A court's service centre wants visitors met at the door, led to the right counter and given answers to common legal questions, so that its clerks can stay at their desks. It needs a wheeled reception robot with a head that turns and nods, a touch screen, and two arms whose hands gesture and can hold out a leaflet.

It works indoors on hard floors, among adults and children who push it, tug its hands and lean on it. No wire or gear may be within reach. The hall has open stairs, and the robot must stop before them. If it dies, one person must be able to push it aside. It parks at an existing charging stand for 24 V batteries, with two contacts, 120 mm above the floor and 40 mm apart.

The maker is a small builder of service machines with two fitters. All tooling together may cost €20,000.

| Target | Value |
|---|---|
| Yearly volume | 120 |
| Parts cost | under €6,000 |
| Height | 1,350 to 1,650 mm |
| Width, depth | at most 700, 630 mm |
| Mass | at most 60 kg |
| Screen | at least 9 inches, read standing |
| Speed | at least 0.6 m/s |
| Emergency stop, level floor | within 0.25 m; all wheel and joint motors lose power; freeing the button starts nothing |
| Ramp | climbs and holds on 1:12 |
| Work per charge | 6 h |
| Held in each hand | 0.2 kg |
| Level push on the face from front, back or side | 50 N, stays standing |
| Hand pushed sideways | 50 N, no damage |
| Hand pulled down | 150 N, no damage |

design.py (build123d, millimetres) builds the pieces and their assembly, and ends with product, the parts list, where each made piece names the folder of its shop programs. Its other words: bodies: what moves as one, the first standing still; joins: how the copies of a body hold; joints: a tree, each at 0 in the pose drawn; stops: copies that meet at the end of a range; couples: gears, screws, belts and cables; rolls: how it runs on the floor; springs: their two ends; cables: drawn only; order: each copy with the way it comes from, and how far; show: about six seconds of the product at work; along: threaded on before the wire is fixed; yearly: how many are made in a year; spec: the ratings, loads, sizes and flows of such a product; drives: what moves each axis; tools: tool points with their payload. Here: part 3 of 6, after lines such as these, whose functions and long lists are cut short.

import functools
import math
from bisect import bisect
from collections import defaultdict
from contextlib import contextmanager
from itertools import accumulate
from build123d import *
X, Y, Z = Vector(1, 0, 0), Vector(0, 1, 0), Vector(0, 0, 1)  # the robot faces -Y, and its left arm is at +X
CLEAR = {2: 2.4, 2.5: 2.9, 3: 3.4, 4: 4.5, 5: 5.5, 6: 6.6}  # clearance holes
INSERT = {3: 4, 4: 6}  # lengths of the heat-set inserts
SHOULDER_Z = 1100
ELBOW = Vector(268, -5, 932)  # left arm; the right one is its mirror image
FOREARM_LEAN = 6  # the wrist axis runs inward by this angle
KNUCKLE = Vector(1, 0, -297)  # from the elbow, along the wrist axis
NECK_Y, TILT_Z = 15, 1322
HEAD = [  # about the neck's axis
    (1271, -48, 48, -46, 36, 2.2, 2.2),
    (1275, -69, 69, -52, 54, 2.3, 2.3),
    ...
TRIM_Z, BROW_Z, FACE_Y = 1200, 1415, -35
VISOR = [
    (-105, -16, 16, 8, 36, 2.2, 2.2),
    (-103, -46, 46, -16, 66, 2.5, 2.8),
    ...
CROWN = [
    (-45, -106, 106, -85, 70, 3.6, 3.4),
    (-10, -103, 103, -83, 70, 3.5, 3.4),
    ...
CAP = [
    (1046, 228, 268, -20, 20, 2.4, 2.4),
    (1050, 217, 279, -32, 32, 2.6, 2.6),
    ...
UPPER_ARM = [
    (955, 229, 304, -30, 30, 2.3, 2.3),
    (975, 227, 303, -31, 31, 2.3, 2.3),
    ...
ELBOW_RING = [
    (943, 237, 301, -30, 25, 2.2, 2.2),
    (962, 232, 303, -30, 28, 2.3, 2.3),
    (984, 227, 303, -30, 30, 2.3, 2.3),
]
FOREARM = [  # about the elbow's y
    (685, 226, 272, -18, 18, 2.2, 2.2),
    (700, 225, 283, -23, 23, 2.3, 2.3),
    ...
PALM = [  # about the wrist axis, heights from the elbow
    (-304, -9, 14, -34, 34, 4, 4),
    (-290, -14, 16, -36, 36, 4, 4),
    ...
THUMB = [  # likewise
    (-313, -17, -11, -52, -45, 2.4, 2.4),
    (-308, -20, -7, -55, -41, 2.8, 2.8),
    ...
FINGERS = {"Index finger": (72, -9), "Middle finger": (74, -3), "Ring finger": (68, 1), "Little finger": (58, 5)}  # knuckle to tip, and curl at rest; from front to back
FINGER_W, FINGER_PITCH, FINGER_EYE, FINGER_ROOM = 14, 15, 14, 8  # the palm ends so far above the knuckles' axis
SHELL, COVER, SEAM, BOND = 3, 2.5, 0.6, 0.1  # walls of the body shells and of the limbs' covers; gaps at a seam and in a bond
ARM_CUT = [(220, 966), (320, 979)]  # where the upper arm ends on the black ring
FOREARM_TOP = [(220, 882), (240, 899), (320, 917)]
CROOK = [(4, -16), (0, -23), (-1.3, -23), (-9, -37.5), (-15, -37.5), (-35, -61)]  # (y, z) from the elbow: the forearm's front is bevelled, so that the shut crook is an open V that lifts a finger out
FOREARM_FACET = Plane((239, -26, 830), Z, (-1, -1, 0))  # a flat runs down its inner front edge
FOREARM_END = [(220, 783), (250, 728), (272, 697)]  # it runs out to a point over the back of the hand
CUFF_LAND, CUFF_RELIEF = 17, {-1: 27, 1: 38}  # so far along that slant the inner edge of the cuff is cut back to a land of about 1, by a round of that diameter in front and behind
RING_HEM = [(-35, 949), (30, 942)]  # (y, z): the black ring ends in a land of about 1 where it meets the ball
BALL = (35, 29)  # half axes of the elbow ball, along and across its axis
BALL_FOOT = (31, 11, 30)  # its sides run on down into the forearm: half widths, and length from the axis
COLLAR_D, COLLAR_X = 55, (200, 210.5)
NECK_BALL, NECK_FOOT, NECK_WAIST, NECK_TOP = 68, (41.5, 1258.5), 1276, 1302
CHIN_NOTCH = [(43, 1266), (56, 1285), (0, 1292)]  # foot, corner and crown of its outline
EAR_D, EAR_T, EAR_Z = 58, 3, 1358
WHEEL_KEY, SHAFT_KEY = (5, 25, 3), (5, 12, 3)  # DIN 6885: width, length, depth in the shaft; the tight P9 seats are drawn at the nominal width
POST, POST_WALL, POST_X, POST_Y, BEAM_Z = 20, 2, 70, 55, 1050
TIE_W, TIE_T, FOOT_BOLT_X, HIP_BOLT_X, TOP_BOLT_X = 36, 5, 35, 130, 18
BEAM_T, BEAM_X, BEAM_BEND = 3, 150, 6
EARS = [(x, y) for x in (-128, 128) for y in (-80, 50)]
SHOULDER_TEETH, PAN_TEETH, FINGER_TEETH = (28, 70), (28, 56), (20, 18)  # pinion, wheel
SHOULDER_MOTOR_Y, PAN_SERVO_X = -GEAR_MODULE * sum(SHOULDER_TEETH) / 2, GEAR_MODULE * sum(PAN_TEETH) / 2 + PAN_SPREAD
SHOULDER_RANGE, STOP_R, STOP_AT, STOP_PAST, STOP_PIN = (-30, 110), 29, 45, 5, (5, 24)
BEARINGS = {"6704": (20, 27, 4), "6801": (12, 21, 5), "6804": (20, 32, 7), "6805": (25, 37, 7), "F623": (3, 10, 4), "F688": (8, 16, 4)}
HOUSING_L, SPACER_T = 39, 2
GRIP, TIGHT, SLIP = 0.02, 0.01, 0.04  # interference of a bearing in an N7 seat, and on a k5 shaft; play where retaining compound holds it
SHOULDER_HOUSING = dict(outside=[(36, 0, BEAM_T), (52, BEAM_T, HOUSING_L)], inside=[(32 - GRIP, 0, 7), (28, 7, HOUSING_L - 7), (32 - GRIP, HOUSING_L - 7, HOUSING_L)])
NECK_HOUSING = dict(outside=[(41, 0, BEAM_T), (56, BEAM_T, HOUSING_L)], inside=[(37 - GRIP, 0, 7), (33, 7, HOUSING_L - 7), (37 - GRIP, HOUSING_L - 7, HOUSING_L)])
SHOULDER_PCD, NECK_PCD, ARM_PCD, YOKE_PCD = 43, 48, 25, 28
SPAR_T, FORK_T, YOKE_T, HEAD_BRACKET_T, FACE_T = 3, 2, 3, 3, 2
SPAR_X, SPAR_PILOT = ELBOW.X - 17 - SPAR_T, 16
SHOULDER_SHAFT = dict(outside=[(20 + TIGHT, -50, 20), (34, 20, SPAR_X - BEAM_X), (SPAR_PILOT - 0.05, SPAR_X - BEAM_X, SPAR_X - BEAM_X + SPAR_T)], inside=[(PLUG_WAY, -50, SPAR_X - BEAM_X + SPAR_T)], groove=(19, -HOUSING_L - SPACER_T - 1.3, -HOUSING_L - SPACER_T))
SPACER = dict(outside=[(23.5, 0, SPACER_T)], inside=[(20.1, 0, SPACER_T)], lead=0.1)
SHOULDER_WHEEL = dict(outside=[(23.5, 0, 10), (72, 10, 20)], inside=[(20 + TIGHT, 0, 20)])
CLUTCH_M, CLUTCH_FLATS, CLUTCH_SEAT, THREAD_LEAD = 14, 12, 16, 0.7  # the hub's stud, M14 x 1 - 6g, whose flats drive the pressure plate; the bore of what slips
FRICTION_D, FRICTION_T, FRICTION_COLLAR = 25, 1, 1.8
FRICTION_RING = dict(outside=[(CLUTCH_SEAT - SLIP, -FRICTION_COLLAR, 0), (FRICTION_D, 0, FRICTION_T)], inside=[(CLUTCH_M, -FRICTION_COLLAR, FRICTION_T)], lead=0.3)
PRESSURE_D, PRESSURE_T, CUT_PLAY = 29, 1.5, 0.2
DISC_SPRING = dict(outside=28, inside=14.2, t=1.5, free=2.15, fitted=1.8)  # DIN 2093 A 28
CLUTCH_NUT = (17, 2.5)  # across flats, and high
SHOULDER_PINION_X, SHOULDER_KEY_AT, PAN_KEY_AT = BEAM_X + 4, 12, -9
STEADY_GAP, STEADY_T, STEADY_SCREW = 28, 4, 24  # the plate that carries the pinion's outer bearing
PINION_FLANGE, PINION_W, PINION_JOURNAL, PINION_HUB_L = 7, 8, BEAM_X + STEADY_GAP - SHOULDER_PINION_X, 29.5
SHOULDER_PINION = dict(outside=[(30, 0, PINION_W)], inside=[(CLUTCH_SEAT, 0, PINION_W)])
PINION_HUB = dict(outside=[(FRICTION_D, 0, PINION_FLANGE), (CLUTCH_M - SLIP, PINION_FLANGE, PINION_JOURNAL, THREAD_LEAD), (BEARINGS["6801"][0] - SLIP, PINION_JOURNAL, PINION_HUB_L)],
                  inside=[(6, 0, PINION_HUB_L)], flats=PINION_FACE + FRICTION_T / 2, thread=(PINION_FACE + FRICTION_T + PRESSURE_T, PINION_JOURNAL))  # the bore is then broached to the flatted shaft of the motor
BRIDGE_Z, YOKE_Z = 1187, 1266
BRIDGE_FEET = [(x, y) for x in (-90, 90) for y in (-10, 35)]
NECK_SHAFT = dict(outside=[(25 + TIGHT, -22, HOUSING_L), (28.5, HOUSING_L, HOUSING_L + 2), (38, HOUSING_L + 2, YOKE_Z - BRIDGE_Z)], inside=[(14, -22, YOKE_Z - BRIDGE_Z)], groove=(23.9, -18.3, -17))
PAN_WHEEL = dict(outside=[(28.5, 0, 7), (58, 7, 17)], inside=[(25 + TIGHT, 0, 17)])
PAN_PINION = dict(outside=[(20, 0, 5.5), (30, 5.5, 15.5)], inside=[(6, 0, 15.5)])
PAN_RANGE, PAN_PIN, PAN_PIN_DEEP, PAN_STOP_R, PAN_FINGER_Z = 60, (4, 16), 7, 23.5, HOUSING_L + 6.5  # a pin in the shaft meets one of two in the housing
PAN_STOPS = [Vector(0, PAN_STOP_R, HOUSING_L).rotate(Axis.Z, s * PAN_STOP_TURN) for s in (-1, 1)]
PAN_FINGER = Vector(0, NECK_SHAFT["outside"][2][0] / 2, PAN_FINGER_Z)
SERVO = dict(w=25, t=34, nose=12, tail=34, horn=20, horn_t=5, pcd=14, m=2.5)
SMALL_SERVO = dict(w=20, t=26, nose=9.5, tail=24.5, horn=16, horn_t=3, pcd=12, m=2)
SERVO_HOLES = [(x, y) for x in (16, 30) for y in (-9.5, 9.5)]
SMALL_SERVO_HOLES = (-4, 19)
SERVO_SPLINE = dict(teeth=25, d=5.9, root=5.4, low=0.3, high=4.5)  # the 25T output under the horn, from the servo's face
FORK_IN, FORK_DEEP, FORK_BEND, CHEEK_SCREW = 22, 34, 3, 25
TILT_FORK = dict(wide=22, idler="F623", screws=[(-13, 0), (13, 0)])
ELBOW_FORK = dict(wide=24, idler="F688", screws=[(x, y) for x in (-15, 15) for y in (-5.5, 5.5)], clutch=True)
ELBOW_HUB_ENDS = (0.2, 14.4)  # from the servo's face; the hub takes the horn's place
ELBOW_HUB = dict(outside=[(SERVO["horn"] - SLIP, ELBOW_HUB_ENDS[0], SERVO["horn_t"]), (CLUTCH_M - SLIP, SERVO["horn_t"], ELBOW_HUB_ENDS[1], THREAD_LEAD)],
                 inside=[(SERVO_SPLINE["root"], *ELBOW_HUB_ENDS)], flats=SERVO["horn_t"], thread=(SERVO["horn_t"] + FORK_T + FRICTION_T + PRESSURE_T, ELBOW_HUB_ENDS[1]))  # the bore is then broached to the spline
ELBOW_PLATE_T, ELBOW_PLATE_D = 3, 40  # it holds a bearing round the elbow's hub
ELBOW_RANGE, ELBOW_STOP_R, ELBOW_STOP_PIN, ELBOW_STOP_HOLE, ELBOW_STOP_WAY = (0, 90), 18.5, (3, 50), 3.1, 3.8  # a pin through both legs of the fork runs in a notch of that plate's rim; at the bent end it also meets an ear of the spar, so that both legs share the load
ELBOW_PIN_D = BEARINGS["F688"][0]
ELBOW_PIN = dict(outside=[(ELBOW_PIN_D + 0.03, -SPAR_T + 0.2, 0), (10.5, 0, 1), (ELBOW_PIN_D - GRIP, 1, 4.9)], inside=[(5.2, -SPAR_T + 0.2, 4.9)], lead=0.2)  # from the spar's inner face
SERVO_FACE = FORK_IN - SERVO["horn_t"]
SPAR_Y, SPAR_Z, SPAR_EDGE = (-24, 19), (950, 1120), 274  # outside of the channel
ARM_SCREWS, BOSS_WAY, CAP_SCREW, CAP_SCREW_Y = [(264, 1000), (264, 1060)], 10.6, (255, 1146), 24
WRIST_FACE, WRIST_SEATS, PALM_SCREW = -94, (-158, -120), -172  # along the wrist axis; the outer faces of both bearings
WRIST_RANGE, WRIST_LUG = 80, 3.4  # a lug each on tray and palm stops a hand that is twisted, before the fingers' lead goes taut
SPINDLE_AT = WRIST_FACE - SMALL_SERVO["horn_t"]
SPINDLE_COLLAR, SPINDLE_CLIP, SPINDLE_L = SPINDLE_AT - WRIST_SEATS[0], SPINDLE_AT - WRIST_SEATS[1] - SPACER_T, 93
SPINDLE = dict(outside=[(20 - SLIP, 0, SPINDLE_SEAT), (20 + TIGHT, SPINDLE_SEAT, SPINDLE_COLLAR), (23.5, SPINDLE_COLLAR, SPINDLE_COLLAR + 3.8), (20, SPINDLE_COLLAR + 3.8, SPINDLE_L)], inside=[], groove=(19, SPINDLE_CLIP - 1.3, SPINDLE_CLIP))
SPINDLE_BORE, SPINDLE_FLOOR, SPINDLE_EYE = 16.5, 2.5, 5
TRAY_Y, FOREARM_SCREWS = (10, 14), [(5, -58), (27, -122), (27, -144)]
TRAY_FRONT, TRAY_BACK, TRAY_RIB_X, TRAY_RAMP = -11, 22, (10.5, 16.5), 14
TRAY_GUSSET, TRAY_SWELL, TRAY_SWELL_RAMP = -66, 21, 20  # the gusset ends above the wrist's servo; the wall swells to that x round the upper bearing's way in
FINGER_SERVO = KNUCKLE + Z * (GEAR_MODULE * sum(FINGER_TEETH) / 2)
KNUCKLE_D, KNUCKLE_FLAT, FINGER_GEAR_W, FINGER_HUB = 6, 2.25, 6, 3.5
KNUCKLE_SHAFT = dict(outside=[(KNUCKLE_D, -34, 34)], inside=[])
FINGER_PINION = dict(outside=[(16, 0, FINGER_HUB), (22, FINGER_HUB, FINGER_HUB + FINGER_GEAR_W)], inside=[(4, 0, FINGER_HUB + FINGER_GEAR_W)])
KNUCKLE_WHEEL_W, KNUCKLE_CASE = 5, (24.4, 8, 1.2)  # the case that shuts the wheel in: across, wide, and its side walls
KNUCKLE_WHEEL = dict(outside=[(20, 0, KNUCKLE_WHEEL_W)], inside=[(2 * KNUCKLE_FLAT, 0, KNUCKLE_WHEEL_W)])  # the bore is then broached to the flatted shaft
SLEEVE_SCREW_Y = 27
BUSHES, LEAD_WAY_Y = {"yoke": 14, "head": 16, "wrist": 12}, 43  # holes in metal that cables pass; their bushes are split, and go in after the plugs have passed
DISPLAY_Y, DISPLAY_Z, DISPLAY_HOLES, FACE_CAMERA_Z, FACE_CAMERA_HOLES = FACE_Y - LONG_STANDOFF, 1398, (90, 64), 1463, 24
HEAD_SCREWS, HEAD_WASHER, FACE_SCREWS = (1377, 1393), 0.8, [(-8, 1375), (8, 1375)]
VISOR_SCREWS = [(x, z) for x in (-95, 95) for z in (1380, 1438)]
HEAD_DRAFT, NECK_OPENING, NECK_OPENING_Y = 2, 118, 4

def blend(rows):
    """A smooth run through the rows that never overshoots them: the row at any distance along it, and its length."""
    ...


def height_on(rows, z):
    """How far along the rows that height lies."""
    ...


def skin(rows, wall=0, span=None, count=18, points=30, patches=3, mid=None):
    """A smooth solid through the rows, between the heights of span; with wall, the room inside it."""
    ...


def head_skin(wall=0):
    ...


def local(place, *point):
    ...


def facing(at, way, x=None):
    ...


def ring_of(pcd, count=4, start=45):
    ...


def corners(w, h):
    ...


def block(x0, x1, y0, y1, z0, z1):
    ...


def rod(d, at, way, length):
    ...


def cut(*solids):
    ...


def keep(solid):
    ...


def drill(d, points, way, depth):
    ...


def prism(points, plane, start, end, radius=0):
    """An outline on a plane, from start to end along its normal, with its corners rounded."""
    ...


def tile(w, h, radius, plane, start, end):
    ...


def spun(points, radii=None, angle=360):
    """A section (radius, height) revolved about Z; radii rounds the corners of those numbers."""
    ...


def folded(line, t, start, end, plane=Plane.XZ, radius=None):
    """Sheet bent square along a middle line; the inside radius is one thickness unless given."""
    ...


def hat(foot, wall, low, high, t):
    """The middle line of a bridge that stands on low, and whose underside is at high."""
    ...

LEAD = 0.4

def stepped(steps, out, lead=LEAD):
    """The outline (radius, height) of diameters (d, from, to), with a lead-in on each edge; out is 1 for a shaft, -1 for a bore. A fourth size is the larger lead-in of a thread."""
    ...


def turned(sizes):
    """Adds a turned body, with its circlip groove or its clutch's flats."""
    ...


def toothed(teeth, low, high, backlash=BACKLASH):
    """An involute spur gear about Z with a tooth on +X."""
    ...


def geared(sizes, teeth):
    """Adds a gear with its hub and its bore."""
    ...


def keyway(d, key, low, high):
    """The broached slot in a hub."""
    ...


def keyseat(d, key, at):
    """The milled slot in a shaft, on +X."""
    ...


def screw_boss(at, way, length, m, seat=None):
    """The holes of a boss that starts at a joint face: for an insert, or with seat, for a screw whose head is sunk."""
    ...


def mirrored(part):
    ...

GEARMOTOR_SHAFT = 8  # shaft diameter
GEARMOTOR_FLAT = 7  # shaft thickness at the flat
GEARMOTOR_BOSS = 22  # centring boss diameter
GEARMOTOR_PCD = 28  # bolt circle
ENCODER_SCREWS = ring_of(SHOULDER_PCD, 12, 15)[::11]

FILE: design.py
def make_shoulder_beam():
    wall, floor = BEAM_X - BEAM_T / 2, BEAM_Z + BEAM_T / 2
    with BuildPart() as beam:
        add(folded([(-wall, 1150), (-wall, floor), (wall, floor), (wall, 1150)], BEAM_T, -70, 92, radius=BEAM_BEND))
        keep(prism([(-92, 1030), (70, 1030), (70, 1072), (36, 1140), (-66, 1132), (-92, 1072)], Plane.YZ, -160, 160, 10))
        drill(36.1, [(-160, 0, SHOULDER_Z)], X, 320)
        drill(CLEAR[4], [(-160, y, SHOULDER_Z + z) for y, z in ring_of(SHOULDER_PCD)], X, 320)
        drill(GEARMOTOR_BOSS + 0.1, [(-160, SHOULDER_MOTOR_Y, SHOULDER_Z)], X, 320)
        drill(CLEAR[3], [(-160, SHOULDER_MOTOR_Y + y, SHOULDER_Z + z) for y, z in ring_of(GEARMOTOR_PCD)], X, 320)
        drill(4, [(-160, SHOULDER_MOTOR_Y, SHOULDER_Z + s * STEADY_SCREW) for s in (-1, 1)], X, 320)
        with BuildSketch(Plane((0, 0, SHOULDER_Z), Y, X)):  # the stop pin's slot
            with BuildLine(mode=Mode.PRIVATE) as way:
                CenterArc((0, 0), STOP_R, STOP_AT - SHOULDER_RANGE[1] - STOP_PAST, SHOULDER_RANGE[1] - SHOULDER_RANGE[0] + 2 * STOP_PAST)
            SlotArc(way.edge(), STOP_PIN[0] + 1)
        extrude(amount=160, both=True, mode=Mode.SUBTRACT)
        cut(tile(90, 66, 12, Plane((0, 0, BEAM_Z)), 0, BEAM_T))  # cable way
        for d, points in ((CLEAR[5], corners(2 * TOP_BOLT_X, 2 * POST_Y)), (CLEAR[4], EARS), (3, BRIDGE_FEET)):
            drill(d, [(x, y, BEAM_Z) for x, y in points], Z, BEAM_T)
    return beam.part


def tapped(m, points, way, depth):
    """Blind tapped holes, drilled 3 mm deeper than the thread."""
    core = {3: 2.5, 4: 3.3}[m]
    drill(m, points, way, depth)
    drill(core, points, way, depth + 3)


def pin_holes(points, way):
    """Blind reamed holes for the pins of the pan's stop, drilled deeper than they are reamed."""
    drill(PAN_PIN[0] - GRIP, points, way, PAN_PIN_DEEP)
    drill(PAN_PIN[0] - 0.2, points, way, PAN_PIN_DEEP + 2)


def make_shoulder_housing():
    with BuildPart() as housing:
        turned(SHOULDER_HOUSING)
        tapped(4, [(x, y, BEAM_T) for x, y in ring_of(SHOULDER_PCD)], Z, 10)
        tapped(3, [(x, y, HOUSING_L) for x, y in ENCODER_SCREWS], -Z, 8)
    return housing.part


def make_neck_housing():
    with BuildPart() as housing:
        turned(NECK_HOUSING)
        tapped(4, [(x, y, BEAM_T) for x, y in ring_of(NECK_PCD)], Z, 10)
        pin_holes(PAN_STOPS, -Z)
    return housing.part


def make_shoulder_shaft():
    with BuildPart() as shaft:
        turned(SHOULDER_SHAFT)
        cut(keyseat(20, SHAFT_KEY, SHOULDER_KEY_AT))
        tapped(4, [(x, y, SPAR_X - BEAM_X) for x, y in ring_of(ARM_PCD, start=0)], -Z, 11)
    return shaft.part


def make_bearing_spacer():
    with BuildPart() as spacer:
        turned(SPACER)
    return spacer.part


def make_neck_shaft():
    with BuildPart() as shaft:
        turned(NECK_SHAFT)
        cut(keyseat(25, SHAFT_KEY, PAN_KEY_AT))
        tapped(3, [(x, y, YOKE_Z - BRIDGE_Z) for x, y in ring_of(YOKE_PCD)], -Z, 9)
        pin_holes([PAN_FINGER], -Y)
    return shaft.part


def make_shoulder_wheel():
    with BuildPart() as wheel:
        geared(SHOULDER_WHEEL, SHOULDER_TEETH[1])
        cut(keyway(20, SHAFT_KEY, 0, 20))
        drill(STOP_PIN[0] - GRIP, [(STOP_R, 0, 10)], Z, 10)
    return wheel.part


def flatted_bore(d, flat, length):
    """The broached bore for a shaft whose flat lies so far from its axis."""
    return rod(d + 0.04, (0, 0, 0), Z, length) & block(-d, flat + 0.03, -d, d, 0, length)


def motor_socket():
    return flatted_bore(GEARMOTOR_SHAFT, GEARMOTOR_FLAT - GEARMOTOR_SHAFT / 2, PINION_HUB_L)

def make_pinion_hub():
    with BuildPart() as hub:
        turned(PINION_HUB)
        cut(motor_socket())
        drill(4, [(0, 0, PINION_FLANGE / 2)], X, FRICTION_D)  # set screw, on the flat
    return hub.part


def make_shoulder_pinion():  # it rides on two friction rings
    with BuildPart() as pinion:
        add(toothed(SHOULDER_TEETH[0], 0, PINION_W))
        cut(spun([(0, 0), *stepped(SHOULDER_PINION["inside"], -1), (0, PINION_W)]))
    return pinion.part


def make_friction_ring():  # its collar is the bush of what slips
    with BuildPart() as ring:
        turned(FRICTION_RING)
    return ring.part


def make_pressure_plate():  # it turns with the hub, so that a slip doesn't work the nut loose
    with BuildPart() as plate:
        with BuildSketch(mode=Mode.PRIVATE) as eye:
            Circle((CLUTCH_M + CUT_PLAY) / 2)
            Rectangle(PRESSURE_D, CLUTCH_FLATS + CUT_PLAY, mode=Mode.INTERSECT)
        with BuildSketch():
            Circle(PRESSURE_D / 2)
            add(eye.sketch, mode=Mode.SUBTRACT)
        extrude(amount=PRESSURE_T)
    return plate.part


def make_pinion_steady():  # its bearing takes over half of the tooth force off the gearbox
    with BuildPart() as steady:
        with BuildSketch():
            SlotOverall(2 * STEADY_SCREW + 16, 34)
        extrude(amount=STEADY_T)
        Hole((BEARINGS["6801"][1] - TIGHT) / 2)
        with Locations((-STEADY_SCREW, 0), (STEADY_SCREW, 0)):
            Hole(CLEAR[4] / 2)
    return steady.part


def make_pan_wheel():
    with BuildPart() as wheel:
        geared(PAN_WHEEL, PAN_TEETH[1])
        cut(keyway(25, SHAFT_KEY, 0, 17))
    return wheel.part


def make_pan_pinion():
    with BuildPart() as pinion:
        geared(PAN_PINION, PAN_TEETH[0])
        with Locations(*ring_of(SERVO["pcd"])):
            Hole(CLEAR[2.5] / 2)
    return pinion.part


PAN_SERVO = facing((PAN_SERVO_X, NECK_Y, BRIDGE_Z + BEAM_T), -Z, -Y)


def make_neck_bridge():
    with BuildPart() as bridge:
        add(folded(hat(99, 77, BEAM_Z + BEAM_T, BRIDGE_Z, BEAM_T), BEAM_T, -47, 24))
        drill(41.1, [(0, NECK_Y, BRIDGE_Z)], Z, BEAM_T)
        drill(CLEAR[4], [(x, NECK_Y + y, BRIDGE_Z) for x, y in ring_of(NECK_PCD)], Z, BEAM_T)
        drill(SERVO["horn"] + 1.5, [(PAN_SERVO_X, NECK_Y, BRIDGE_Z)], Z, BEAM_T)
        drill(CLEAR[2.5], [local(PAN_SERVO, x, y, 0) for x, y in SERVO_HOLES], -Z, BEAM_T)
        drill(CLEAR[3], [(x, y, BEAM_Z + BEAM_T) for x, y in BRIDGE_FEET], Z, BEAM_T)
        drill(30, [(-90, 5, SHOULDER_Z)], X, 180)  # the arms' cables
    return bridge.part


def make_neck_yoke():
    wall, floor = SERVO_FACE - SERVO["t"] - YOKE_T / 2, YOKE_Z + YOKE_T / 2
    with BuildPart() as yoke:
        add(folded([(19, floor), (wall, floor), (wall, TILT_Z + 12)], YOKE_T, -34, 34))
        keep(prism([(-30, -14), (-12, -14), (-6, -33), (8, -33), (19, -16), (19, 16), (8, 33), (-6, 33), (-12, 14), (-30, 14)], Plane.XY, YOKE_Z, TILT_Z + 12, 2))
        drill(BUSHES["yoke"], [(0, 0, YOKE_Z)], Z, YOKE_T)
        drill(CLEAR[3], [(x, y, YOKE_Z) for x, y in ring_of(YOKE_PCD)], Z, YOKE_T)
        drill(3, [(0, s * SLEEVE_SCREW_Y, YOKE_Z) for s in (-1, 1)], Z, YOKE_T)
        drill(CLEAR[2.5], [(0, y, TILT_Z - x) for x, y in SERVO_HOLES], -X, 20)
        drill(5.5, [(0, 0, TILT_Z)], -X, 20)
    return yoke.part


def idler_seat(sizes):
    return BEARINGS[sizes["idler"]][1] - GRIP / 2


def fork_body(sizes):
    """Adds a fork whose axis is X, with the driven leg at +X."""
    leg, floor, half = FORK_IN + FORK_T / 2, -FORK_DEEP - FORK_T / 2, sizes["wide"] / 2
    add(folded([(-leg, 15), (-leg, floor), (leg, floor), (leg, 15)], FORK_T, -half, half, radius=FORK_BEND))
    keep(rod(2 * half, (-30, 0, 0), X, 60).fuse(block(-30, 30, -half, half, -50, 0)))
    drill(idler_seat(sizes), [(0, 0, 0)], -X, 30)
    drill(CLEAR[3], [(x, y, -FORK_DEEP) for x, y in sizes["screws"]], -Z, FORK_T)


def make_servo_fork():  # the head's tilt
    with BuildPart() as fork:
        fork_body(TILT_FORK)
        drill(CLEAR[2.5], [(0, y, z) for y, z in ring_of(SERVO["pcd"])], X, 30)
    return fork.part


def make_elbow_fork():
    with BuildPart() as fork:
        fork_body(ELBOW_FORK)
        drill(FRICTION_D, [(0, 0, 0)], X, 30)
        with BuildSketch(Plane.YZ.offset(FORK_IN)) as eye:  # the clutch's eye: its mouth passes the hub's flats, and the friction ring's collar then locks it on
            Circle(PRESSURE_D / 2)
            Circle((CLUTCH_SEAT + CUT_PLAY) / 2, mode=Mode.SUBTRACT)
            Rectangle(CLUTCH_FLATS + 2 * CUT_PLAY, PRESSURE_D, align=(Align.CENTER, Align.MIN), mode=Mode.SUBTRACT)
            fillet(eye.vertices().group_by(Axis.Y)[-1], 1)
        extrude(amount=FORK_T)
        drill(ELBOW_STOP_HOLE, [(-30, 0, -ELBOW_STOP_R)], X, 60)
        drill(2, [(-30, 0, -CHEEK_SCREW)], X, 60)
    return fork.part


def splined(low, high):
    """The servo's spline about Z."""
    count = 2 * SERVO_SPLINE["teeth"]
    return prism([ring_of(SERVO_SPLINE["root" if k % 2 else "d"], count, 0)[k] for k in range(count)], Plane.XY, low, high)


def make_elbow_hub():  # a push fit on the servo's spline; its shoulder is the clutch's inner friction face
    with BuildPart() as hub:
        turned(ELBOW_HUB)
        cut(splined(*ELBOW_HUB_ENDS))
    return hub.part


def stop_disc():
    """A disc about the elbow's axis with the stop pin's notch; X points up the arm, and Y forward."""
    with BuildSketch() as disc:
        Circle(ELBOW_PLATE_D / 2)
        with BuildLine(mode=Mode.PRIVATE) as way:
            CenterArc((0, 0), ELBOW_STOP_R, 180 - ELBOW_RANGE[1] - STOP_PAST, ELBOW_RANGE[1] - ELBOW_RANGE[0] + 2 * STOP_PAST)
        SlotArc(way.edge(), ELBOW_STOP_WAY, mode=Mode.SUBTRACT)
        chamfer([v for v in disc.vertices() if Vector(v).length > ELBOW_STOP_R > v.X], LEAD)
    return disc.sketch


def make_elbow_plate():  # on the servo's face; its bearing keeps side loads off the servo's shaft
    with BuildPart() as plate:
        with BuildSketch():
            add(stop_disc())
            RectangleRounded(SERVO["tail"] + 1, SERVO["w"] + 1, 3, align=(Align.MIN, Align.CENTER))
        extrude(amount=ELBOW_PLATE_T)
        Hole((BEARINGS["6704"][1] - GRIP) / 2)
        with Locations(*SERVO_HOLES):
            Hole(CLEAR[2.5] / 2)
    return plate.part


def make_elbow_pin():  # the idler's journal, seated in the arm's spar
    with BuildPart() as pin:
        turned(ELBOW_PIN)
    return pin.part


# ---------------------------------------------------------------- head
def neck_body(grow=0):
    """The sleeve's outside: a cone that runs into a ball about the tilt axis."""
    r, (foot, low) = NECK_BALL + grow, NECK_FOOT
    on_ball = lambda z: (math.sqrt(r * r - (TILT_Z - z) ** 2), z)
    with BuildSketch(Plane.XZ) as section:
        with BuildLine():
            Polyline(on_ball(NECK_TOP), (0, NECK_TOP), (0, low), (foot + grow * 1.2, low), on_ball(NECK_WAIST))
            ThreePointArc(on_ball(NECK_WAIST), on_ball((NECK_WAIST + NECK_TOP) / 2), on_ball(NECK_TOP))
        make_face()
    return Solid.revolve(section.sketch.face(), 360, Axis.Z)


def make_neck_sleeve():
    ledge = YOKE_Z + YOKE_T
    with BuildPart() as sleeve:
        add(neck_body())
        cut(neck_body(-COVER))
        add(block(-60, 60, -60, 60, ledge, ledge + 3) & neck_body(-1))
        cut(tile(52, 44, 6, Plane.XY, ledge, ledge + 3))
        drill(CLEAR[3], [(0, s * SLEEVE_SCREW_Y, ledge) for s in (-1, 1)], Z, 3)
    return sleeve.part


LENGTHWISE = Plane((0, 0, BROW_Z), X, Y).location  # lays the rows of visor and crown in the head
TILT_RANGE = 15


HEAD_RIM, SHELF_Z = FACE_Y + FACE_T, TILT_Z + FORK_DEEP + FORK_T
HEAD_REAR = max(row[4] for row in HEAD)
BRACKET_REAR = HEAD_REAR - COVER - 2 * BOND - HEAD_WASHER
FACE_POSTS = {"Face display": (DISPLAY_Z, corners(*DISPLAY_HOLES)), "Face camera": (FACE_CAMERA_Z, [(s * FACE_CAMERA_HOLES / 2, 0) for s in (-1, 1)])}


@functools.cache
def head_body(wall=0):
    """Head and crown behind the face plate; top and bottom have draft."""
    (low, *_), (high, *_), fall = HEAD[0], HEAD[-1], 200 * math.tan(math.radians(HEAD_DRAFT))
    with BuildPart() as body:
        add(head_skin(wall))
        keep(prism([(HEAD_RIM - 1, low + wall + 0.3), (165, low + wall + fall), (165, high - wall - fall), (HEAD_RIM - 1, high - wall - 0.3)], Plane.YZ, -150, 150))
        add(skin(CROWN, wall, count=14).moved(LENGTHWISE))
        keep(block(-150, 150, HEAD_RIM, 150, 1260, 1510))
    return body.part.solid()


def neck_opening():
    return [rod(NECK_OPENING, (0, NECK_OPENING_Y, 1260), Z, 40), block(-NECK_OPENING / 2, NECK_OPENING / 2, -50, NECK_OPENING_Y, 1260, 1300)]


def make_face_surround():
    rim = blend(VISOR)[0](height_on(VISOR, FACE_Y))
    rebate = [(y, rim[1] - 0.5, rim[2] + 0.5, rim[3] - 0.5, rim[4] + 0.5, *rim[5:]) for y in (FACE_Y - 80, FACE_Y + 5)]
    foot, corner, crown = CHIN_NOTCH
    with BuildPart() as face:
        add(head_skin())
        keep(block(-150, 150, -150, FACE_Y - BOND, 1260, 1510))
        cut(head_skin(COVER))
        cut(skin(rebate, count=2).moved(LENGTHWISE))
        cut(Solid.make_sphere(NECK_BALL + 2, Plane((0, 0, TILT_Z), Y), -90, -2))
        with BuildSketch(Plane.XZ):
            with BuildLine():
                ThreePointArc(corner, crown, (-corner[0], corner[1]))
                Polyline(corner, foot, (-foot[0], foot[1]), (-corner[0], corner[1]))
            make_face()
        extrude(amount=120, dir=-Y, mode=Mode.SUBTRACT)
    return face.part


def make_face_plate():  # its edge is the bright line round the head
    with BuildPart() as plate:
        extrude(head_body().faces().sort_by(Axis.Y)[0], FACE_T, -Y)
        cut(rod(2 * NECK_BALL - 11, (0, FACE_Y, TILT_Z), Y, FACE_T) & block(-80, 80, -50, 0, 1250, TILT_Z - 5))
        cut(block(-44, 44, -50, 0, 1250, TILT_Z - 5))
        cut(tile(60, 54, 10, Plane((0, FACE_Y, DISPLAY_Z + 22), X, Y), 0, FACE_T))
        drill(CLEAR[3], [(x, FACE_Y, z) for x, z in FACE_SCREWS + VISOR_SCREWS] + [(x, FACE_Y, middle + z) for middle, holes in FACE_POSTS.values() for x, z in holes], Y, FACE_T)
    return plate.part


def make_head_bracket():  # on the tilt fork; it carries the face plate and the head's back
    t = HEAD_BRACKET_T
    front, rear, floor = HEAD_RIM + t / 2, BRACKET_REAR - t / 2, SHELF_Z + t / 2
    with BuildPart() as bracket:
        add(folded([(front, FACE_SCREWS[0][1] + 8), (front, floor), (rear, floor), (rear, HEAD_SCREWS[1] + 7)], t, -18, 18, Plane.YZ))
        drill(3, [(x, HEAD_RIM, z) for x, z in FACE_SCREWS] + [(0, BRACKET_REAR - t, z) for z in HEAD_SCREWS], Y, t)
        drill(3, [(x, y, SHELF_Z) for x, y in TILT_FORK["screws"]], Z, t)
        drill(BUSHES["head"], [(0, LEAD_WAY_Y, SHELF_Z)], Z, t)  # the display's lead
    return bracket.part


def make_head_spigot():  # bonded behind the face plate; the rim of the head's back bears on it
    body = head_body(COVER + 0.4) & block(-150, 150, HEAD_RIM + BOND, HEAD_RIM + 8, 1260, 1510)
    foot = body.faces().sort_by(Axis.Y)[0]
    inside = scale(foot, 0.93, about=foot.center())
    with BuildPart() as spigot:
        add(body)
        extrude(inside.faces()[0], 8, Y, mode=Mode.SUBTRACT)
        cut(block(-NECK_BALL, NECK_BALL, -50, 0, 1250, TILT_Z))
    return spigot.part


def make_head_back():
    with BuildPart() as back:
        add(head_body())
        cut(head_body(COVER), block(-150, 150, -50, HEAD_RIM + 2 * BOND, 1260, 1510))
        cut(*neck_opening())
        drill(CLEAR[3], [(0, HEAD_REAR - 10, z) for z in HEAD_SCREWS], Y, 20)
    return back.part


@functools.cache
def make_left_ear():
    with BuildPart() as ear:
        add(rod(EAR_D, (90, 0, EAR_Z), X, 50))
        keep(head_skin(-EAR_T))
        cut(head_skin(-2 * BOND))
    return ear.part


def make_right_ear():
    return mirrored(make_left_ear())


VISOR_WALL = 2


def make_visor():
    with BuildPart() as visor:
        add(skin(VISOR, count=22))
        split(bisect_by=Plane.XY.offset(FACE_Y - BOND), keep=Keep.BOTTOM)
        cut(skin(VISOR, VISOR_WALL, count=22))
    return visor.part


def make_visor_frame():  # bonded in the visor, and screwed on from behind the face plate
    _, _, _, top, bottom, *_ = blend(VISOR)[0](height_on(VISOR, FACE_Y))
    with BuildPart() as frame:
        add(skin(VISOR, VISOR_WALL + 2 * BOND, count=22))
        keep(block(-150, 150, -150, 150, FACE_Y - 9, FACE_Y))
        cut(tile(174, 148, 24, Plane((0, (top + bottom) / 2, FACE_Y)), -9, 0))
        for x, z in VISOR_SCREWS:
            screw_boss(Vector(x, BROW_Z - z, FACE_Y), -Z, 0, 3)
    return frame.part


# ---------------------------------------------------------------- arms, drawn for the left side
WRIST = Location(ELBOW, (0, FOREARM_LEAN, 0))


def make_shoulder_collar():
    with BuildPart() as collar:
        add(spun([(17.1, 0), (COLLAR_D / 2, 0), (COLLAR_D / 2, COLLAR_X[1] - COLLAR_X[0]), (17.1, COLLAR_X[1] - COLLAR_X[0])], {1: 1.5}))
        cut(spun([(19.5, 2.5), (COLLAR_D / 2 - COVER, 2.5), (COLLAR_D / 2 - COVER, 12), (19.5, 12)]))
    return collar.part


def make_left_arm_spar():  # a channel, whose web runs on as the seat of the elbow's servo
    web, (low, high), y, z = SPAR_X + SPAR_T / 2, SPAR_Z, ELBOW.Y, ELBOW.Z
    front, back = SPAR_Y[0] + SPAR_T / 2, SPAR_Y[1] - SPAR_T / 2
    with BuildPart() as spar:
        add(folded([(SPAR_EDGE, front), (web, front), (web, back), (SPAR_EDGE, back)], SPAR_T, low, high, Plane.XY))
        add(tile(SERVO["w"], 60, 4, Plane((SPAR_X, y, z + 20), Y, X), 0, SPAR_T))
        with BuildSketch(Plane((SPAR_X, y, z), Z, X)):  # the ear, which is the elbow's second bent stop
            add(stop_disc())
            Rectangle(ELBOW_PLATE_D, ELBOW_PLATE_D, align=Align.MIN, mode=Mode.INTERSECT)
        extrude(amount=SPAR_T)
        drill(SPAR_PILOT, [(SPAR_X, 0, SHOULDER_Z)], X, SPAR_T)
        drill(CLEAR[4], [(SPAR_X, a, SHOULDER_Z + b) for a, b in ring_of(ARM_PCD, start=STOP_AT)], X, SPAR_T)
        drill(CLEAR[2.5], [(SPAR_X, y + b, z + a) for a, b in SERVO_HOLES], X, SPAR_T)
        drill(ELBOW_PIN_D, [(SPAR_X, y, z)], X, SPAR_T)
        drill(CLEAR[3], [(a, SPAR_Y[1], b) for a, b in ARM_SCREWS], -Y, SPAR_T)
        drill(BOSS_WAY, [(a, SPAR_Y[0], b) for a, b in ARM_SCREWS], Y, SPAR_T)  # the front cover's bosses pass here
    return spar.part


def spar_room():
    """The way of the spar through the elbow's ring."""
    (front, back), gap = SPAR_Y, 0.4
    outline = [(SPAR_X - gap, front + 3), (SPAR_X + 3, front - gap), (SPAR_EDGE + gap, front - gap), (SPAR_EDGE + gap, back + gap), (SPAR_X + 3, back + gap), (SPAR_X - gap, back - 3)]
    return prism(outline, Plane.XY, 930, 1000)


def make_right_arm_spar():
    return mirrored(make_left_arm_spar())


def beyond(line, far, lift=0):
    """All that lies between a line across the arm and the height far."""
    return prism([(x, z + lift) for x, z in line] + [(line[-1][0], far), (line[0][0], far)], Plane.XZ, -70, 70)


@functools.cache
def upper_arm_shell():
    with BuildPart() as shell:
        add([skin(CAP), skin(UPPER_ARM, count=8)])
        cut(skin(CAP, COVER))
        cut(skin(UPPER_ARM, COVER, count=8), beyond(ARM_CUT, 900))
        drill(36, [(200, 0, SHOULDER_Z)], X, 25)
    return shell.part


@functools.cache
def upper_arm_half(side):
    """Shoulder cap and upper arm, front (-1) or back (1); the bosses clamp the spar's rear flange."""
    with BuildPart() as half:
        add(upper_arm_shell())
        keep(block(200, 320, *sorted((side * 0.15, side * 70)), 900, 1200))
        bosses = [(Vector(x, SPAR_Y[1] - SPAR_T * (side < 0), z), skin(UPPER_ARM, 1, count=8) if z < CAP[0][0] else skin(CAP, 1)) for x, z in ARM_SCREWS]
        for at, body in bosses + [(Vector(CAP_SCREW[0], CAP_SCREW_Y, CAP_SCREW[1]), skin(CAP, 1))]:
            add(rod(10, at, Y * side, 90) & body)
            screw_boss(at, Y * side, 60, 3, seat=4 if side > 0 else None)
    return half.part


def make_left_upper_arm_front():
    return upper_arm_half(-1)


def make_left_upper_arm_back():
    return upper_arm_half(1)


def make_right_upper_arm_front():
    return mirrored(upper_arm_half(-1))


def make_right_upper_arm_back():
    return mirrored(upper_arm_half(1))


def ball(grow=0):
    """The elbow's ball about the origin, with its axis along X."""
    a, b = BALL[0] + grow, BALL[1] + grow
    at = lambda degrees: (a * math.cos(math.radians(degrees)), b * math.sin(math.radians(degrees)))
    with BuildSketch() as section:
        with BuildLine():
            Spline([at(degrees) for degrees in range(15, 166, 15)])
            Polyline(at(165), (at(165)[0], 0), (at(15)[0], 0), at(15))
        make_face()
    return Solid.revolve(section.sketch.face(), 360, Axis.X).rotate(Axis.X, 75)


def ball_foot(grow=0):
    a, b, length = (size + grow for size in BALL_FOOT)
    return tile(2 * a, 2 * b, 7 + grow, Plane.XY, -length, 0)


@functools.cache
def make_left_elbow_ring():
    with BuildPart() as ring:
        add(skin(ELBOW_RING, count=6) & beyond(ARM_CUT, 900, -0.3))
        add(skin(UPPER_ARM, COVER + 0.3, count=8) & beyond(ARM_CUT, 900, 7) & beyond(ARM_CUT, 1100, -2))  # spigot
        cut(prism(RING_HEM + [(y, ELBOW.Z) for y, _ in RING_HEM[::-1]], Plane.YZ, 200, 330))
        cut(tile(42, 40, 7, Plane((ELBOW.X + 3, 0, 0)), 930, 1000), spar_room())
        cut(tile(12, 27, 2, Plane((SPAR_X + 3, ELBOW.Y, 0)), 930, 1000))  # for the heads of the servo's screws
        cut(ball(BOND).moved(Pos(ELBOW)))
        cut(*((ball(1) & block(*sorted((s * (FORK_IN - 2), s * 50)), -50, 50, -50, 50)).moved(Pos(ELBOW)) for s in (-1, 1)))
    return ring.part


def make_right_elbow_ring():
    return mirrored(make_left_elbow_ring())


def make_elbow_cover():  # the middle of the ball, on the upper arm
    web, end = SERVO_FACE + ELBOW_PLATE_T, FORK_IN - 0.5
    with BuildPart() as cover:
        add(ball())
        keep(block(-end, end, -40, 40, -40, 40))
        cut(ball(-2))
        cut(block(-30, web, -13.5, 13.5, 0, 40))
        cut(block(-30, SPAR_EDGE - ELBOW.X + 0.5, -40, 40, SPAR_Z[0] - ELBOW.Z - 0.4, 40))  # room for the spar, behind the ring's hem
        add([block(web, end, -30, 30, 14.5, 30) & ball(-1), block(web, end, -13, 13, 14.5, SERVO["tail"])])
        drill(5.5, [(web, y, x) for x, y in SERVO_HOLES[:2]], X, 6)
        drill(CLEAR[2.5], [(web, y, x) for x, y in SERVO_HOLES[2:]], X, 6)
        cut(block(0, 12, -18, 18, 10, 40))  # the forearm's lead
    return cover.part


def make_elbow_cheek():  # the ends of the ball, on the fork
    leg = FORK_IN + FORK_T
    with BuildPart() as cheek:
        add([ball(), ball_foot()])
        keep(block(FORK_IN + 0.2, 40, -40, 40, -40, 40))
        cut(ball(-2))
        cut(block(FORK_IN, leg, -16, 16, -40, 0))
        drill(PRESSURE_D, [(leg, 0, 0)], X, FRICTION_T + PRESSURE_T + DISC_SPRING["free"])  # room for the clutch
        drill(CLEAR[3], [(0, 0, -ELBOW_STOP_R)], X, ELBOW_STOP_PIN[1] / 2 + 0.3)  # the two cheeks shut the stop pin in
        screw_boss(Vector(leg, 0, -CHEEK_SCREW), X, 12, 2, seat=2)
    return cheek.part


@functools.cache
def forearm_skin(wall=0):
    return skin(FOREARM, wall, count=14).moved(Pos(0, ELBOW.Y)).cut(tile(400, 100, 0, FOREARM_FACET, -wall, 30)).solid()


def crook(wall=0):
    """All that lies above the bevel of the forearm's front; with wall, above its inside."""
    line = [(ELBOW.Y + y + wall / 2, ELBOW.Z + z - wall) for y, z in CROOK]
    return prism(line + [(line[-1][0], ELBOW.Z), (line[0][0], ELBOW.Z)], Plane.YZ, 200, 330)


@functools.cache
def forearm_shell():
    half = FORK_IN + 3.5
    with BuildPart() as shell:
        add(forearm_skin())
        cut(beyond(FOREARM_TOP, 960), beyond(FOREARM_END + [(300, FOREARM_END[-1][1])], 660))
        cut(crook())
        cut((forearm_skin(COVER) & beyond(FOREARM_TOP, 660, -COVER - 0.5)).cut(crook(COVER)))
        cut(*(room.moved(Pos(ELBOW)) for room in (ball(1.5), ball_foot(0.5), block(-half, half, -ELBOW_FORK["wide"] / 2 - 0.5, 17, -50, 0))))
    return shell.part


@functools.cache
def forearm_half(side):
    start, end = (Vector(x, ELBOW.Y, z) for x, z in FOREARM_END[:2])
    slant = (end - start).normalized()
    with BuildPart() as half:
        add(forearm_shell())
        keep(block(200, 320, *sorted((ELBOW.Y + side * 0.15, side * 70)), 600, 1000))
        drill(CUFF_RELIEF[side], [start + slant * (CUFF_LAND + CUFF_RELIEF[side] / 2) - slant.cross(Y)], slant.cross(Y), 5)
        for x, z in FOREARM_SCREWS:  # the bosses clamp the tray
            at = local(WRIST, x, TRAY_Y[side > 0], z)
            add((rod(9, at, Y * side, 60) & forearm_skin(1)).cut(crook(1)))
            screw_boss(at, Y * side, 60, 3, seat=2 if side > 0 else None)
    return half.part


def make_left_forearm_front():
    return forearm_half(-1)


def make_left_forearm_back():
    return forearm_half(1)


def make_right_forearm_front():
    return mirrored(forearm_half(-1))


def make_right_forearm_back():
    return mirrored(forearm_half(1))


def wrist_lug(inner, outer, foot, way):
    """One of the wrist's two stops, a sector that stands up (way 1) or down from foot; the two lie opposite."""
    arc, root, tip = 180 - WRIST_RANGE - STOP_PAST, foot - way, foot + way * WRIST_LUG
    section = [(inner, root), (outer, root), (outer, tip), (inner + LEAD, tip), (inner, tip - way * LEAD)]
    return spun(section, angle=arc).rotate(Axis.Z, -way * 90 - arc / 2)


def make_left_forearm_tray():  # carries the wrist's servo and both its bearings, about the wrist axis
    level, top, (_, seat, wide), (low, high) = Rot(0, -FOREARM_LEAN, 0), -FORK_DEEP - FORK_T, BEARINGS["6804"], WRIST_SEATS
    root, crown, foot, way, (near, far) = top - 6, WRIST_FACE + 10, high - 10, seat + 1.5, TRAY_RIB_X
    wall = [(-near, root), (-far, root), (-far, crown + TRAY_SWELL_RAMP), (-TRAY_SWELL, crown), (-TRAY_SWELL, high), (-far, high - TRAY_SWELL_RAMP), (-near, high - TRAY_SWELL_RAMP)]
    gusset = [(TRAY_Y[0], root), (TRAY_FRONT, root), (TRAY_FRONT, root - TRAY_RAMP), (0, TRAY_GUSSET), (TRAY_Y[0], TRAY_GUSSET)]
    rib = [(TRAY_Y[0], root), (TRAY_Y[1], root), (TRAY_BACK, root - TRAY_RAMP), (TRAY_BACK, foot + TRAY_RAMP), (TRAY_Y[1], foot), (TRAY_Y[0], foot)]
    with BuildPart() as tray:
        add(block(-20, 20, TRAY_FRONT, TRAY_Y[1], top - 10, top).moved(level))
        add(prism([(-14, root), (20, root), (34, -110), (34, -152), (-14, -152)], Plane.XZ, -TRAY_Y[1], -TRAY_Y[0], 2))
        add(prism(wall, Plane.XZ, -TRAY_Y[0], -TRAY_FRONT))
        add(prism(gusset, Plane.YZ, near, far))
        add([prism(rib, Plane.YZ, s * near, s * far) for s in (-1, 1)])
        add(rod(seat + 6, (0, 0, low), Z, high - low))
        add((rod(seat + 11, (0, 0, foot), Z, crown - foot) & block(-30, 30, 4, 30, low, 0)).cut(block(-near, 30, 0, TRAY_Y[0], WRIST_FACE - 1, 0)))  # a half shell round the upper bearing's way in
        drill(way, [(0, 0, high)], Z, WRIST_FACE - high)
        cut(block(-way / 2, 0, TRAY_FRONT, 0, high, WRIST_FACE))
        cut(spun([(0, low), *stepped([(seat + 0.4, low, low + wide), (28, low + wide, high - wide), (seat + 0.4, high - wide, high)], -1), (0, high)]))  # the bearings are bonded against these shoulders, centred by the spindle
        add(wrist_lug((seat + 0.4) / 2, (seat + 6) / 2, low, -1))
        drill(CLEAR[3], [(x, TRAY_Y[0], z) for x, z in FOREARM_SCREWS], Y, 4)
        drill(CLEAR[2], [(x, TRAY_Y[0], WRIST_FACE + SMALL_SERVO["t"] / 2) for x in SMALL_SERVO_HOLES], Y, 4)
        for x, y in ELBOW_FORK["screws"]:
            screw_boss(local(level, x, y, top), -Plane(level).z_dir, 0, 3)
    return tray.part


def make_right_forearm_tray():
    return mirrored(make_left_forearm_tray())


SPINDLE_WAY = 11  # where the fingers' lead enters


def make_wrist_spindle():
    with BuildPart() as spindle:
        turned(SPINDLE)
        drill(SPINDLE_BORE, [(0, 0, SPINDLE_FLOOR)], Z, SPINDLE_L)
        drill(SPINDLE_EYE, [(0, 0, 0)], Z, SPINDLE_FLOOR)
        drill(CLEAR[2], [(x, y, 0) for x, y in ring_of(SMALL_SERVO["pcd"])], Z, SPINDLE_FLOOR)
        drill(BUSHES["wrist"], [(0, 0, SPINDLE_WAY)], -X, 12)
        drill(3.1, [(-12, 0, SPINDLE_AT - PALM_SCREW)], X, 24)
    return spindle.part


def palm_skin(wall=0):
    return skin(PALM, wall, count=16)

def palm_mouth(gap):
    """The opening in the palm through which the fingers' servo and pinion go in."""
    top, low = FINGER_SERVO.Z + SMALL_SERVO["tail"] + 0.5 - gap, KNUCKLE.Z + FINGER_ROOM
    outline = [(13.5 - gap, low), (13.5 - gap, top), (gap - 13.5, top), (gap - 13.5, FINGER_SERVO.Z + 12 - gap), (gap - 26, FINGER_SERVO.Z + 12 - gap), (gap - 28, FINGER_SERVO.Z + 8.5 - gap), (gap - 28, low)]
    return prism(outline, Plane.YZ, -30, FINGER_SERVO.X + (SMALL_SERVO["w"] / 2 if gap == 0 else -SMALL_SERVO["w"] / 2))


def finger_gear_room():
    return [rod(23.5, FINGER_SERVO - Y * 26.2, Y, 12.7), rod(21.5, KNUCKLE - Y * 26.5, Y, 8)]


PALM_SEAT = 13  # of the bolt through palm and spindle
PALM_LUG = (14, 18.8)  # the stop's radii, clear of the spindle's collar and the forearm's cover
FINGER_SERVO_SCREWS = [FINGER_SERVO + Z * along for along in SMALL_SERVO_HOLES]
THUMB_PEG = rod(6, (-5, -16, -256), -Y, 17)


@functools.cache
def make_left_palm():
    half = 2 * FINGER_PITCH + 0.2
    with BuildPart() as palm:
        add(palm_skin())
        cut(block(-30, 30, -half, half, -320, KNUCKLE.Z + FINGER_ROOM))
        cut(palm_mouth(0), *finger_gear_room())
        add(wrist_lug(*PALM_LUG, PALM[-1][0], 1))
        drill(KNUCKLE_D + 0.3, [KNUCKLE - Y * 40], Y, 80)
        drill(20.3, [(0, 0, SPINDLE_AT - SPINDLE_L)], Z, 40)
        cut(spun([(0, -256), (6, -256), (6, -246), (13, -228), (13, -200), (8, -194), (8, -180), (0, -180)]))
        cut(rod(6.2, (-5, -16, -256), -Y, 20))
        screw_boss(Vector(0, -PALM_SEAT, PALM_SCREW), Y, 40, 3, seat=2 * PALM_SEAT)
        screw_boss(Vector(0, -PALM_SEAT - 7, PALM_SCREW), Y, 0, 3)
        for at in FINGER_SERVO_SCREWS:
            screw_boss(at + X * (SMALL_SERVO["w"] / 2), X, 12, 2, seat=3)
    return palm.part


def make_right_palm():
    return mirrored(make_left_palm())


def make_left_palm_cover():
    with BuildPart() as cover:
        add(palm_mouth(0.3))
        keep(palm_skin())
        cut(*finger_gear_room())
        for at in FINGER_SERVO_SCREWS:
            screw_boss(at - X * (SMALL_SERVO["w"] / 2), -X, 12, 2, seat=3)
    return cover.part


def make_right_palm_cover():
    return mirrored(make_left_palm_cover())


@functools.cache
def make_left_thumb():
    with BuildPart() as thumb:
        add(skin(THUMB, count=14, points=18))
        cut(palm_skin(-BOND))
        add(THUMB_PEG)
    return thumb.part


def make_right_thumb():
    return mirrored(make_left_thumb())


def finger(length, curl, driven=False):
    """A finger along -X from its knuckle, whose axis is Z; the back of the hand is at +Y."""
    w = FINGER_W / 2 - 0.3
    row = lambda share, back, thick, wide: (-length * share, back - thick, back, -wide, wide, 3.2, 3.2)
    rows = [row(1, 0, 5, w - 3), row(0.93, 3, 10, w - 0.8), row(0.74, 5, 12, w - 0.3), row(0.7, 4.6, 11, w - 0.8), row(0.66, 5.5, 12, w), row(0.42, 6.5, 13, w), row(0.38, 6, 12, w - 0.6), row(0.34, 6.5, 13, w), row(0.03, 6, 12, w)]
    with BuildPart() as piece:
        add(skin(rows, count=28, points=18).moved(Rot(0, 0, curl) * facing((0, 0, 0), X, Y)))
        add(rod(FINGER_EYE, (0, 0, -FINGER_W / 2), Z, FINGER_W))
        if driven:
            across, wide = (size + SEAM for size in KNUCKLE_CASE[:2])
            add(tile(11, FINGER_W, 1.5, Plane.YZ, -across / 2 - 6, 0).rotate(Axis.Z, curl))
            drill(across, [(0, 0, -wide / 2)], Z, wide)  # its eye is forked round the knuckle wheel's case
        cut(rod(KNUCKLE_D + 0.25, (0, 0, -10), Z, 20) & block(-5, KNUCKLE_FLAT + BOND, -5, 5, -10, 10))  # bonded on the flatted shaft
    return piece.part


def make_index_finger():
    return finger(*FINGERS["Index finger"], driven=True)


def make_middle_finger():
    return finger(*FINGERS["Middle finger"])


def make_ring_finger():
    return finger(*FINGERS["Ring finger"])


def make_little_finger():
    return finger(*FINGERS["Little finger"])


def make_finger_pinion():
    with BuildPart() as pinion:
        geared(FINGER_PINION, FINGER_TEETH[0])
        with Locations(*ring_of(SMALL_SERVO["pcd"])):
            Hole(CLEAR[2] / 2)
    return pinion.part


def knuckle_socket():
    return flatted_bore(KNUCKLE_D, KNUCKLE_FLAT, KNUCKLE_WHEEL_W)


def make_knuckle_wheel():
    with BuildPart() as wheel:
        add(toothed(FINGER_TEETH[1], 0, KNUCKLE_WHEEL_W))
        cut(knuckle_socket())
    return wheel.part


def make_knuckle_case():  # bonded under the palm, it keeps skin, hair and cuffs from the teeth, and the grease in
    across, wide, wall = KNUCKLE_CASE
    with BuildPart() as case:
        for d, half, mode in ((across, wide / 2, Mode.ADD), (KNUCKLE_WHEEL["outside"][0][0] + 1, wide / 2 - wall, Mode.SUBTRACT)):
            with BuildSketch():
                Circle(d / 2)
                Rectangle(d, d, align=(Align.MIN, Align.CENTER))
            extrude(amount=half, both=True, mode=mode)
        split(bisect_by=Plane.YZ.offset(FINGER_ROOM - BOND), keep=Keep.BOTTOM)
        Hole(KNUCKLE_D / 2 + 0.25)
        with Locations(((FINGER_SERVO - KNUCKLE).Z, 0)):
            Hole(FINGER_PINION["outside"][1][0] / 2 + 0.5)
    return case.part


def make_knuckle_shaft():
    with BuildPart() as shaft:
        turned(KNUCKLE_SHAFT)
        cut(block(KNUCKLE_FLAT, 5, -5, 5, -40, 40))
    return shaft.part


HEADS = {"ISO4762": {2: (3.8, 2, 1.5), 2.5: (4.5, 2.5, 2), 3: (5.5, 3, 2.5), 4: (7, 4, 3), 5: (8.5, 5, 4), 6: (10, 6, 5)},
         "ISO7380": {2.5: (4.7, 1.3, 1.5), 3: (5.7, 1.65, 2), 4: (7.6, 2.2, 2.5), 5: (9.5, 2.75, 3), 6: (10.5, 3.3, 4)}}  # head, its height, key
LOCK_WASHER = 1


def socket(key, top, deep):
    with BuildSketch(Plane.XY.offset(top)) as hexagon:
        RegularPolygon(key / 2, 6, major_radius=False)
    extrude(hexagon.sketch, -deep, mode=Mode.SUBTRACT)


def make_screw(standard, m, length):
    d, h, key = HEADS[standard][m]
    head = [(d / 2, 0.9 * h), (0.45 * d, h)] if standard == "ISO4762" else [(d / 2, 0.15 * h), (0.44 * d, 0.45 * h), (0.22 * d + 0.2, h)]
    with BuildPart() as screw:
        add(spun([(0, -length), (0.38 * m, -length), (m / 2, 0.12 * m - length), (m / 2, 0), (d / 2, 0), *head, (0, h)]))
        socket(key, h, 0.55 * h)
    return screw.part


def make_lock_screw():  # its lock washer is captive
    with BuildPart() as screw:
        add([make_screw("ISO4762", 5, 10).moved(Pos(0, 0, LOCK_WASHER)), rod(9, (0, 0, 0), Z, LOCK_WASHER)])
    return screw.part


def make_lock_nut():
    with BuildPart() as nut:
        with BuildSketch():
            RegularPolygon(5, 6, major_radius=False)
        extrude(amount=7)
        keep(spun([(3, 0), (5, 0), (5.8, 0.6), (5.8, 4.6), (5, 5.2), (4.7, 5.2), (4, 7), (3, 7)]))
    return nut.part


def make_clutch_nut():
    flats, high = CLUTCH_NUT
    with BuildPart() as nut:
        with BuildSketch():
            RegularPolygon(flats / 2, 6, major_radius=False)
        extrude(amount=high)
        keep(spun([(CLUTCH_M / 2, 0), (0.48 * flats + 1.73 * high, 0), (0.48 * flats, high), (CLUTCH_M / 2, high)]))  # the corners are bevelled at 30 degrees
    return nut.part


def make_disc_spring():  # squeezed to its fitted height, on a narrow land at each edge
    outer, inner, t, high = DISC_SPRING["outside"] / 2, DISC_SPRING["inside"] / 2, DISC_SPRING["t"], DISC_SPRING["fitted"]
    with BuildPart() as disc:
        add(spun([(outer - LEAD, 0), (outer, 0), (outer, t), (inner + LEAD, high), (inner, high), (inner, high - t)]))
    return disc.part


def make_tapping_screw(d, length):
    with BuildPart() as screw:
        add(spun([(0, -length), (0.1 * d, -length), (d / 2, 0.8 * d - length), (d / 2, 0), (0.95 * d, 0), (0.95 * d, 0.48 * d), (0.63 * d, 0.83 * d), (0, 0.83 * d)]))
        cut(*(block(-d / 2, d / 2, -0.1 * d, 0.1 * d, 0.4 * d, d).rotate(Axis.Z, turn) for turn in (0, 90)))
    return screw.part


def make_set_screw():
    with BuildPart() as screw:
        add(spun([(0, -6), (1.55, -6), (2, -5.5), (2, 0), (0, 0)]))
        socket(2, 0, 2)
    return screw.part


SHOULDER_SCREW_D = 8  # shoulder diameter, h8
SHOULDER_SCREW_M = 6  # thread, major diameter
SHOULDER_SCREW_PITCH = 1  # thread pitch
SHOULDER_SCREW_B = 11  # thread length below the shoulder, neck included
SHOULDER_SCREW_NECK = 4.58  # neck diameter between thread and shoulder
SHOULDER_SCREW_NECKW = 2.6  # neck length, without thread
SHOULDER_SCREW_RELIEF = 2  # grinding relief under the head, where the shoulder doesn't guide
SHOULDER_SCREW_HEAD = 13  # head diameter
SHOULDER_SCREW_K = 5.5  # head height
SHOULDER_SCREW_HEX = 4  # hexagon socket, across flats
SHOULDER_SCREW_SOCKET = 3.3  # socket depth


def make_shoulder_screw(length):
    down = (Align.CENTER, Align.CENTER, Align.MAX)
    with BuildPart() as screw:
        with Locations((0, 0, length + SHOULDER_SCREW_K)):
            Cylinder(SHOULDER_SCREW_HEAD / 2, SHOULDER_SCREW_K, align=down)
        chamfer(screw.edges().group_by(Axis.Z)[-1], 0.04 * SHOULDER_SCREW_HEAD)
        with BuildSketch(Plane.XY.offset(length + SHOULDER_SCREW_K)):
            RegularPolygon(SHOULDER_SCREW_HEX / 2, 6, major_radius=False)
        extrude(amount=-SHOULDER_SCREW_SOCKET, mode=Mode.SUBTRACT)
        with Locations((0, 0, length)):
            Cylinder(0.47 * SHOULDER_SCREW_D, SHOULDER_SCREW_RELIEF, align=down)
        with Locations((0, 0, length - SHOULDER_SCREW_RELIEF)):
            Cylinder(SHOULDER_SCREW_D / 2, length - SHOULDER_SCREW_RELIEF, align=down)  # the ground shoulder
        chamfer(screw.edges().group_by(Axis.Z)[0], 0.03 * SHOULDER_SCREW_D)
        Cylinder(SHOULDER_SCREW_NECK / 2, SHOULDER_SCREW_NECKW, align=down)
        with Locations((0, 0, -SHOULDER_SCREW_NECKW)):
            Cylinder(SHOULDER_SCREW_M / 2, SHOULDER_SCREW_B - SHOULDER_SCREW_NECKW, align=down)  # the thread, at its major diameter
        chamfer(screw.edges().group_by(Axis.Z)[0], 0.6 * SHOULDER_SCREW_PITCH)
    return screw.part


def tube(outside, inside, low, high):
    with BuildPart() as piece:
        with BuildSketch(Plane.XY.offset(low)):
            Circle(outside / 2)
            Circle(inside / 2, mode=Mode.SUBTRACT)
        extrude(amount=high - low)
    return piece.part


def make_insert(m):
    return tube(m + 1, m, -INSERT[m], 0)
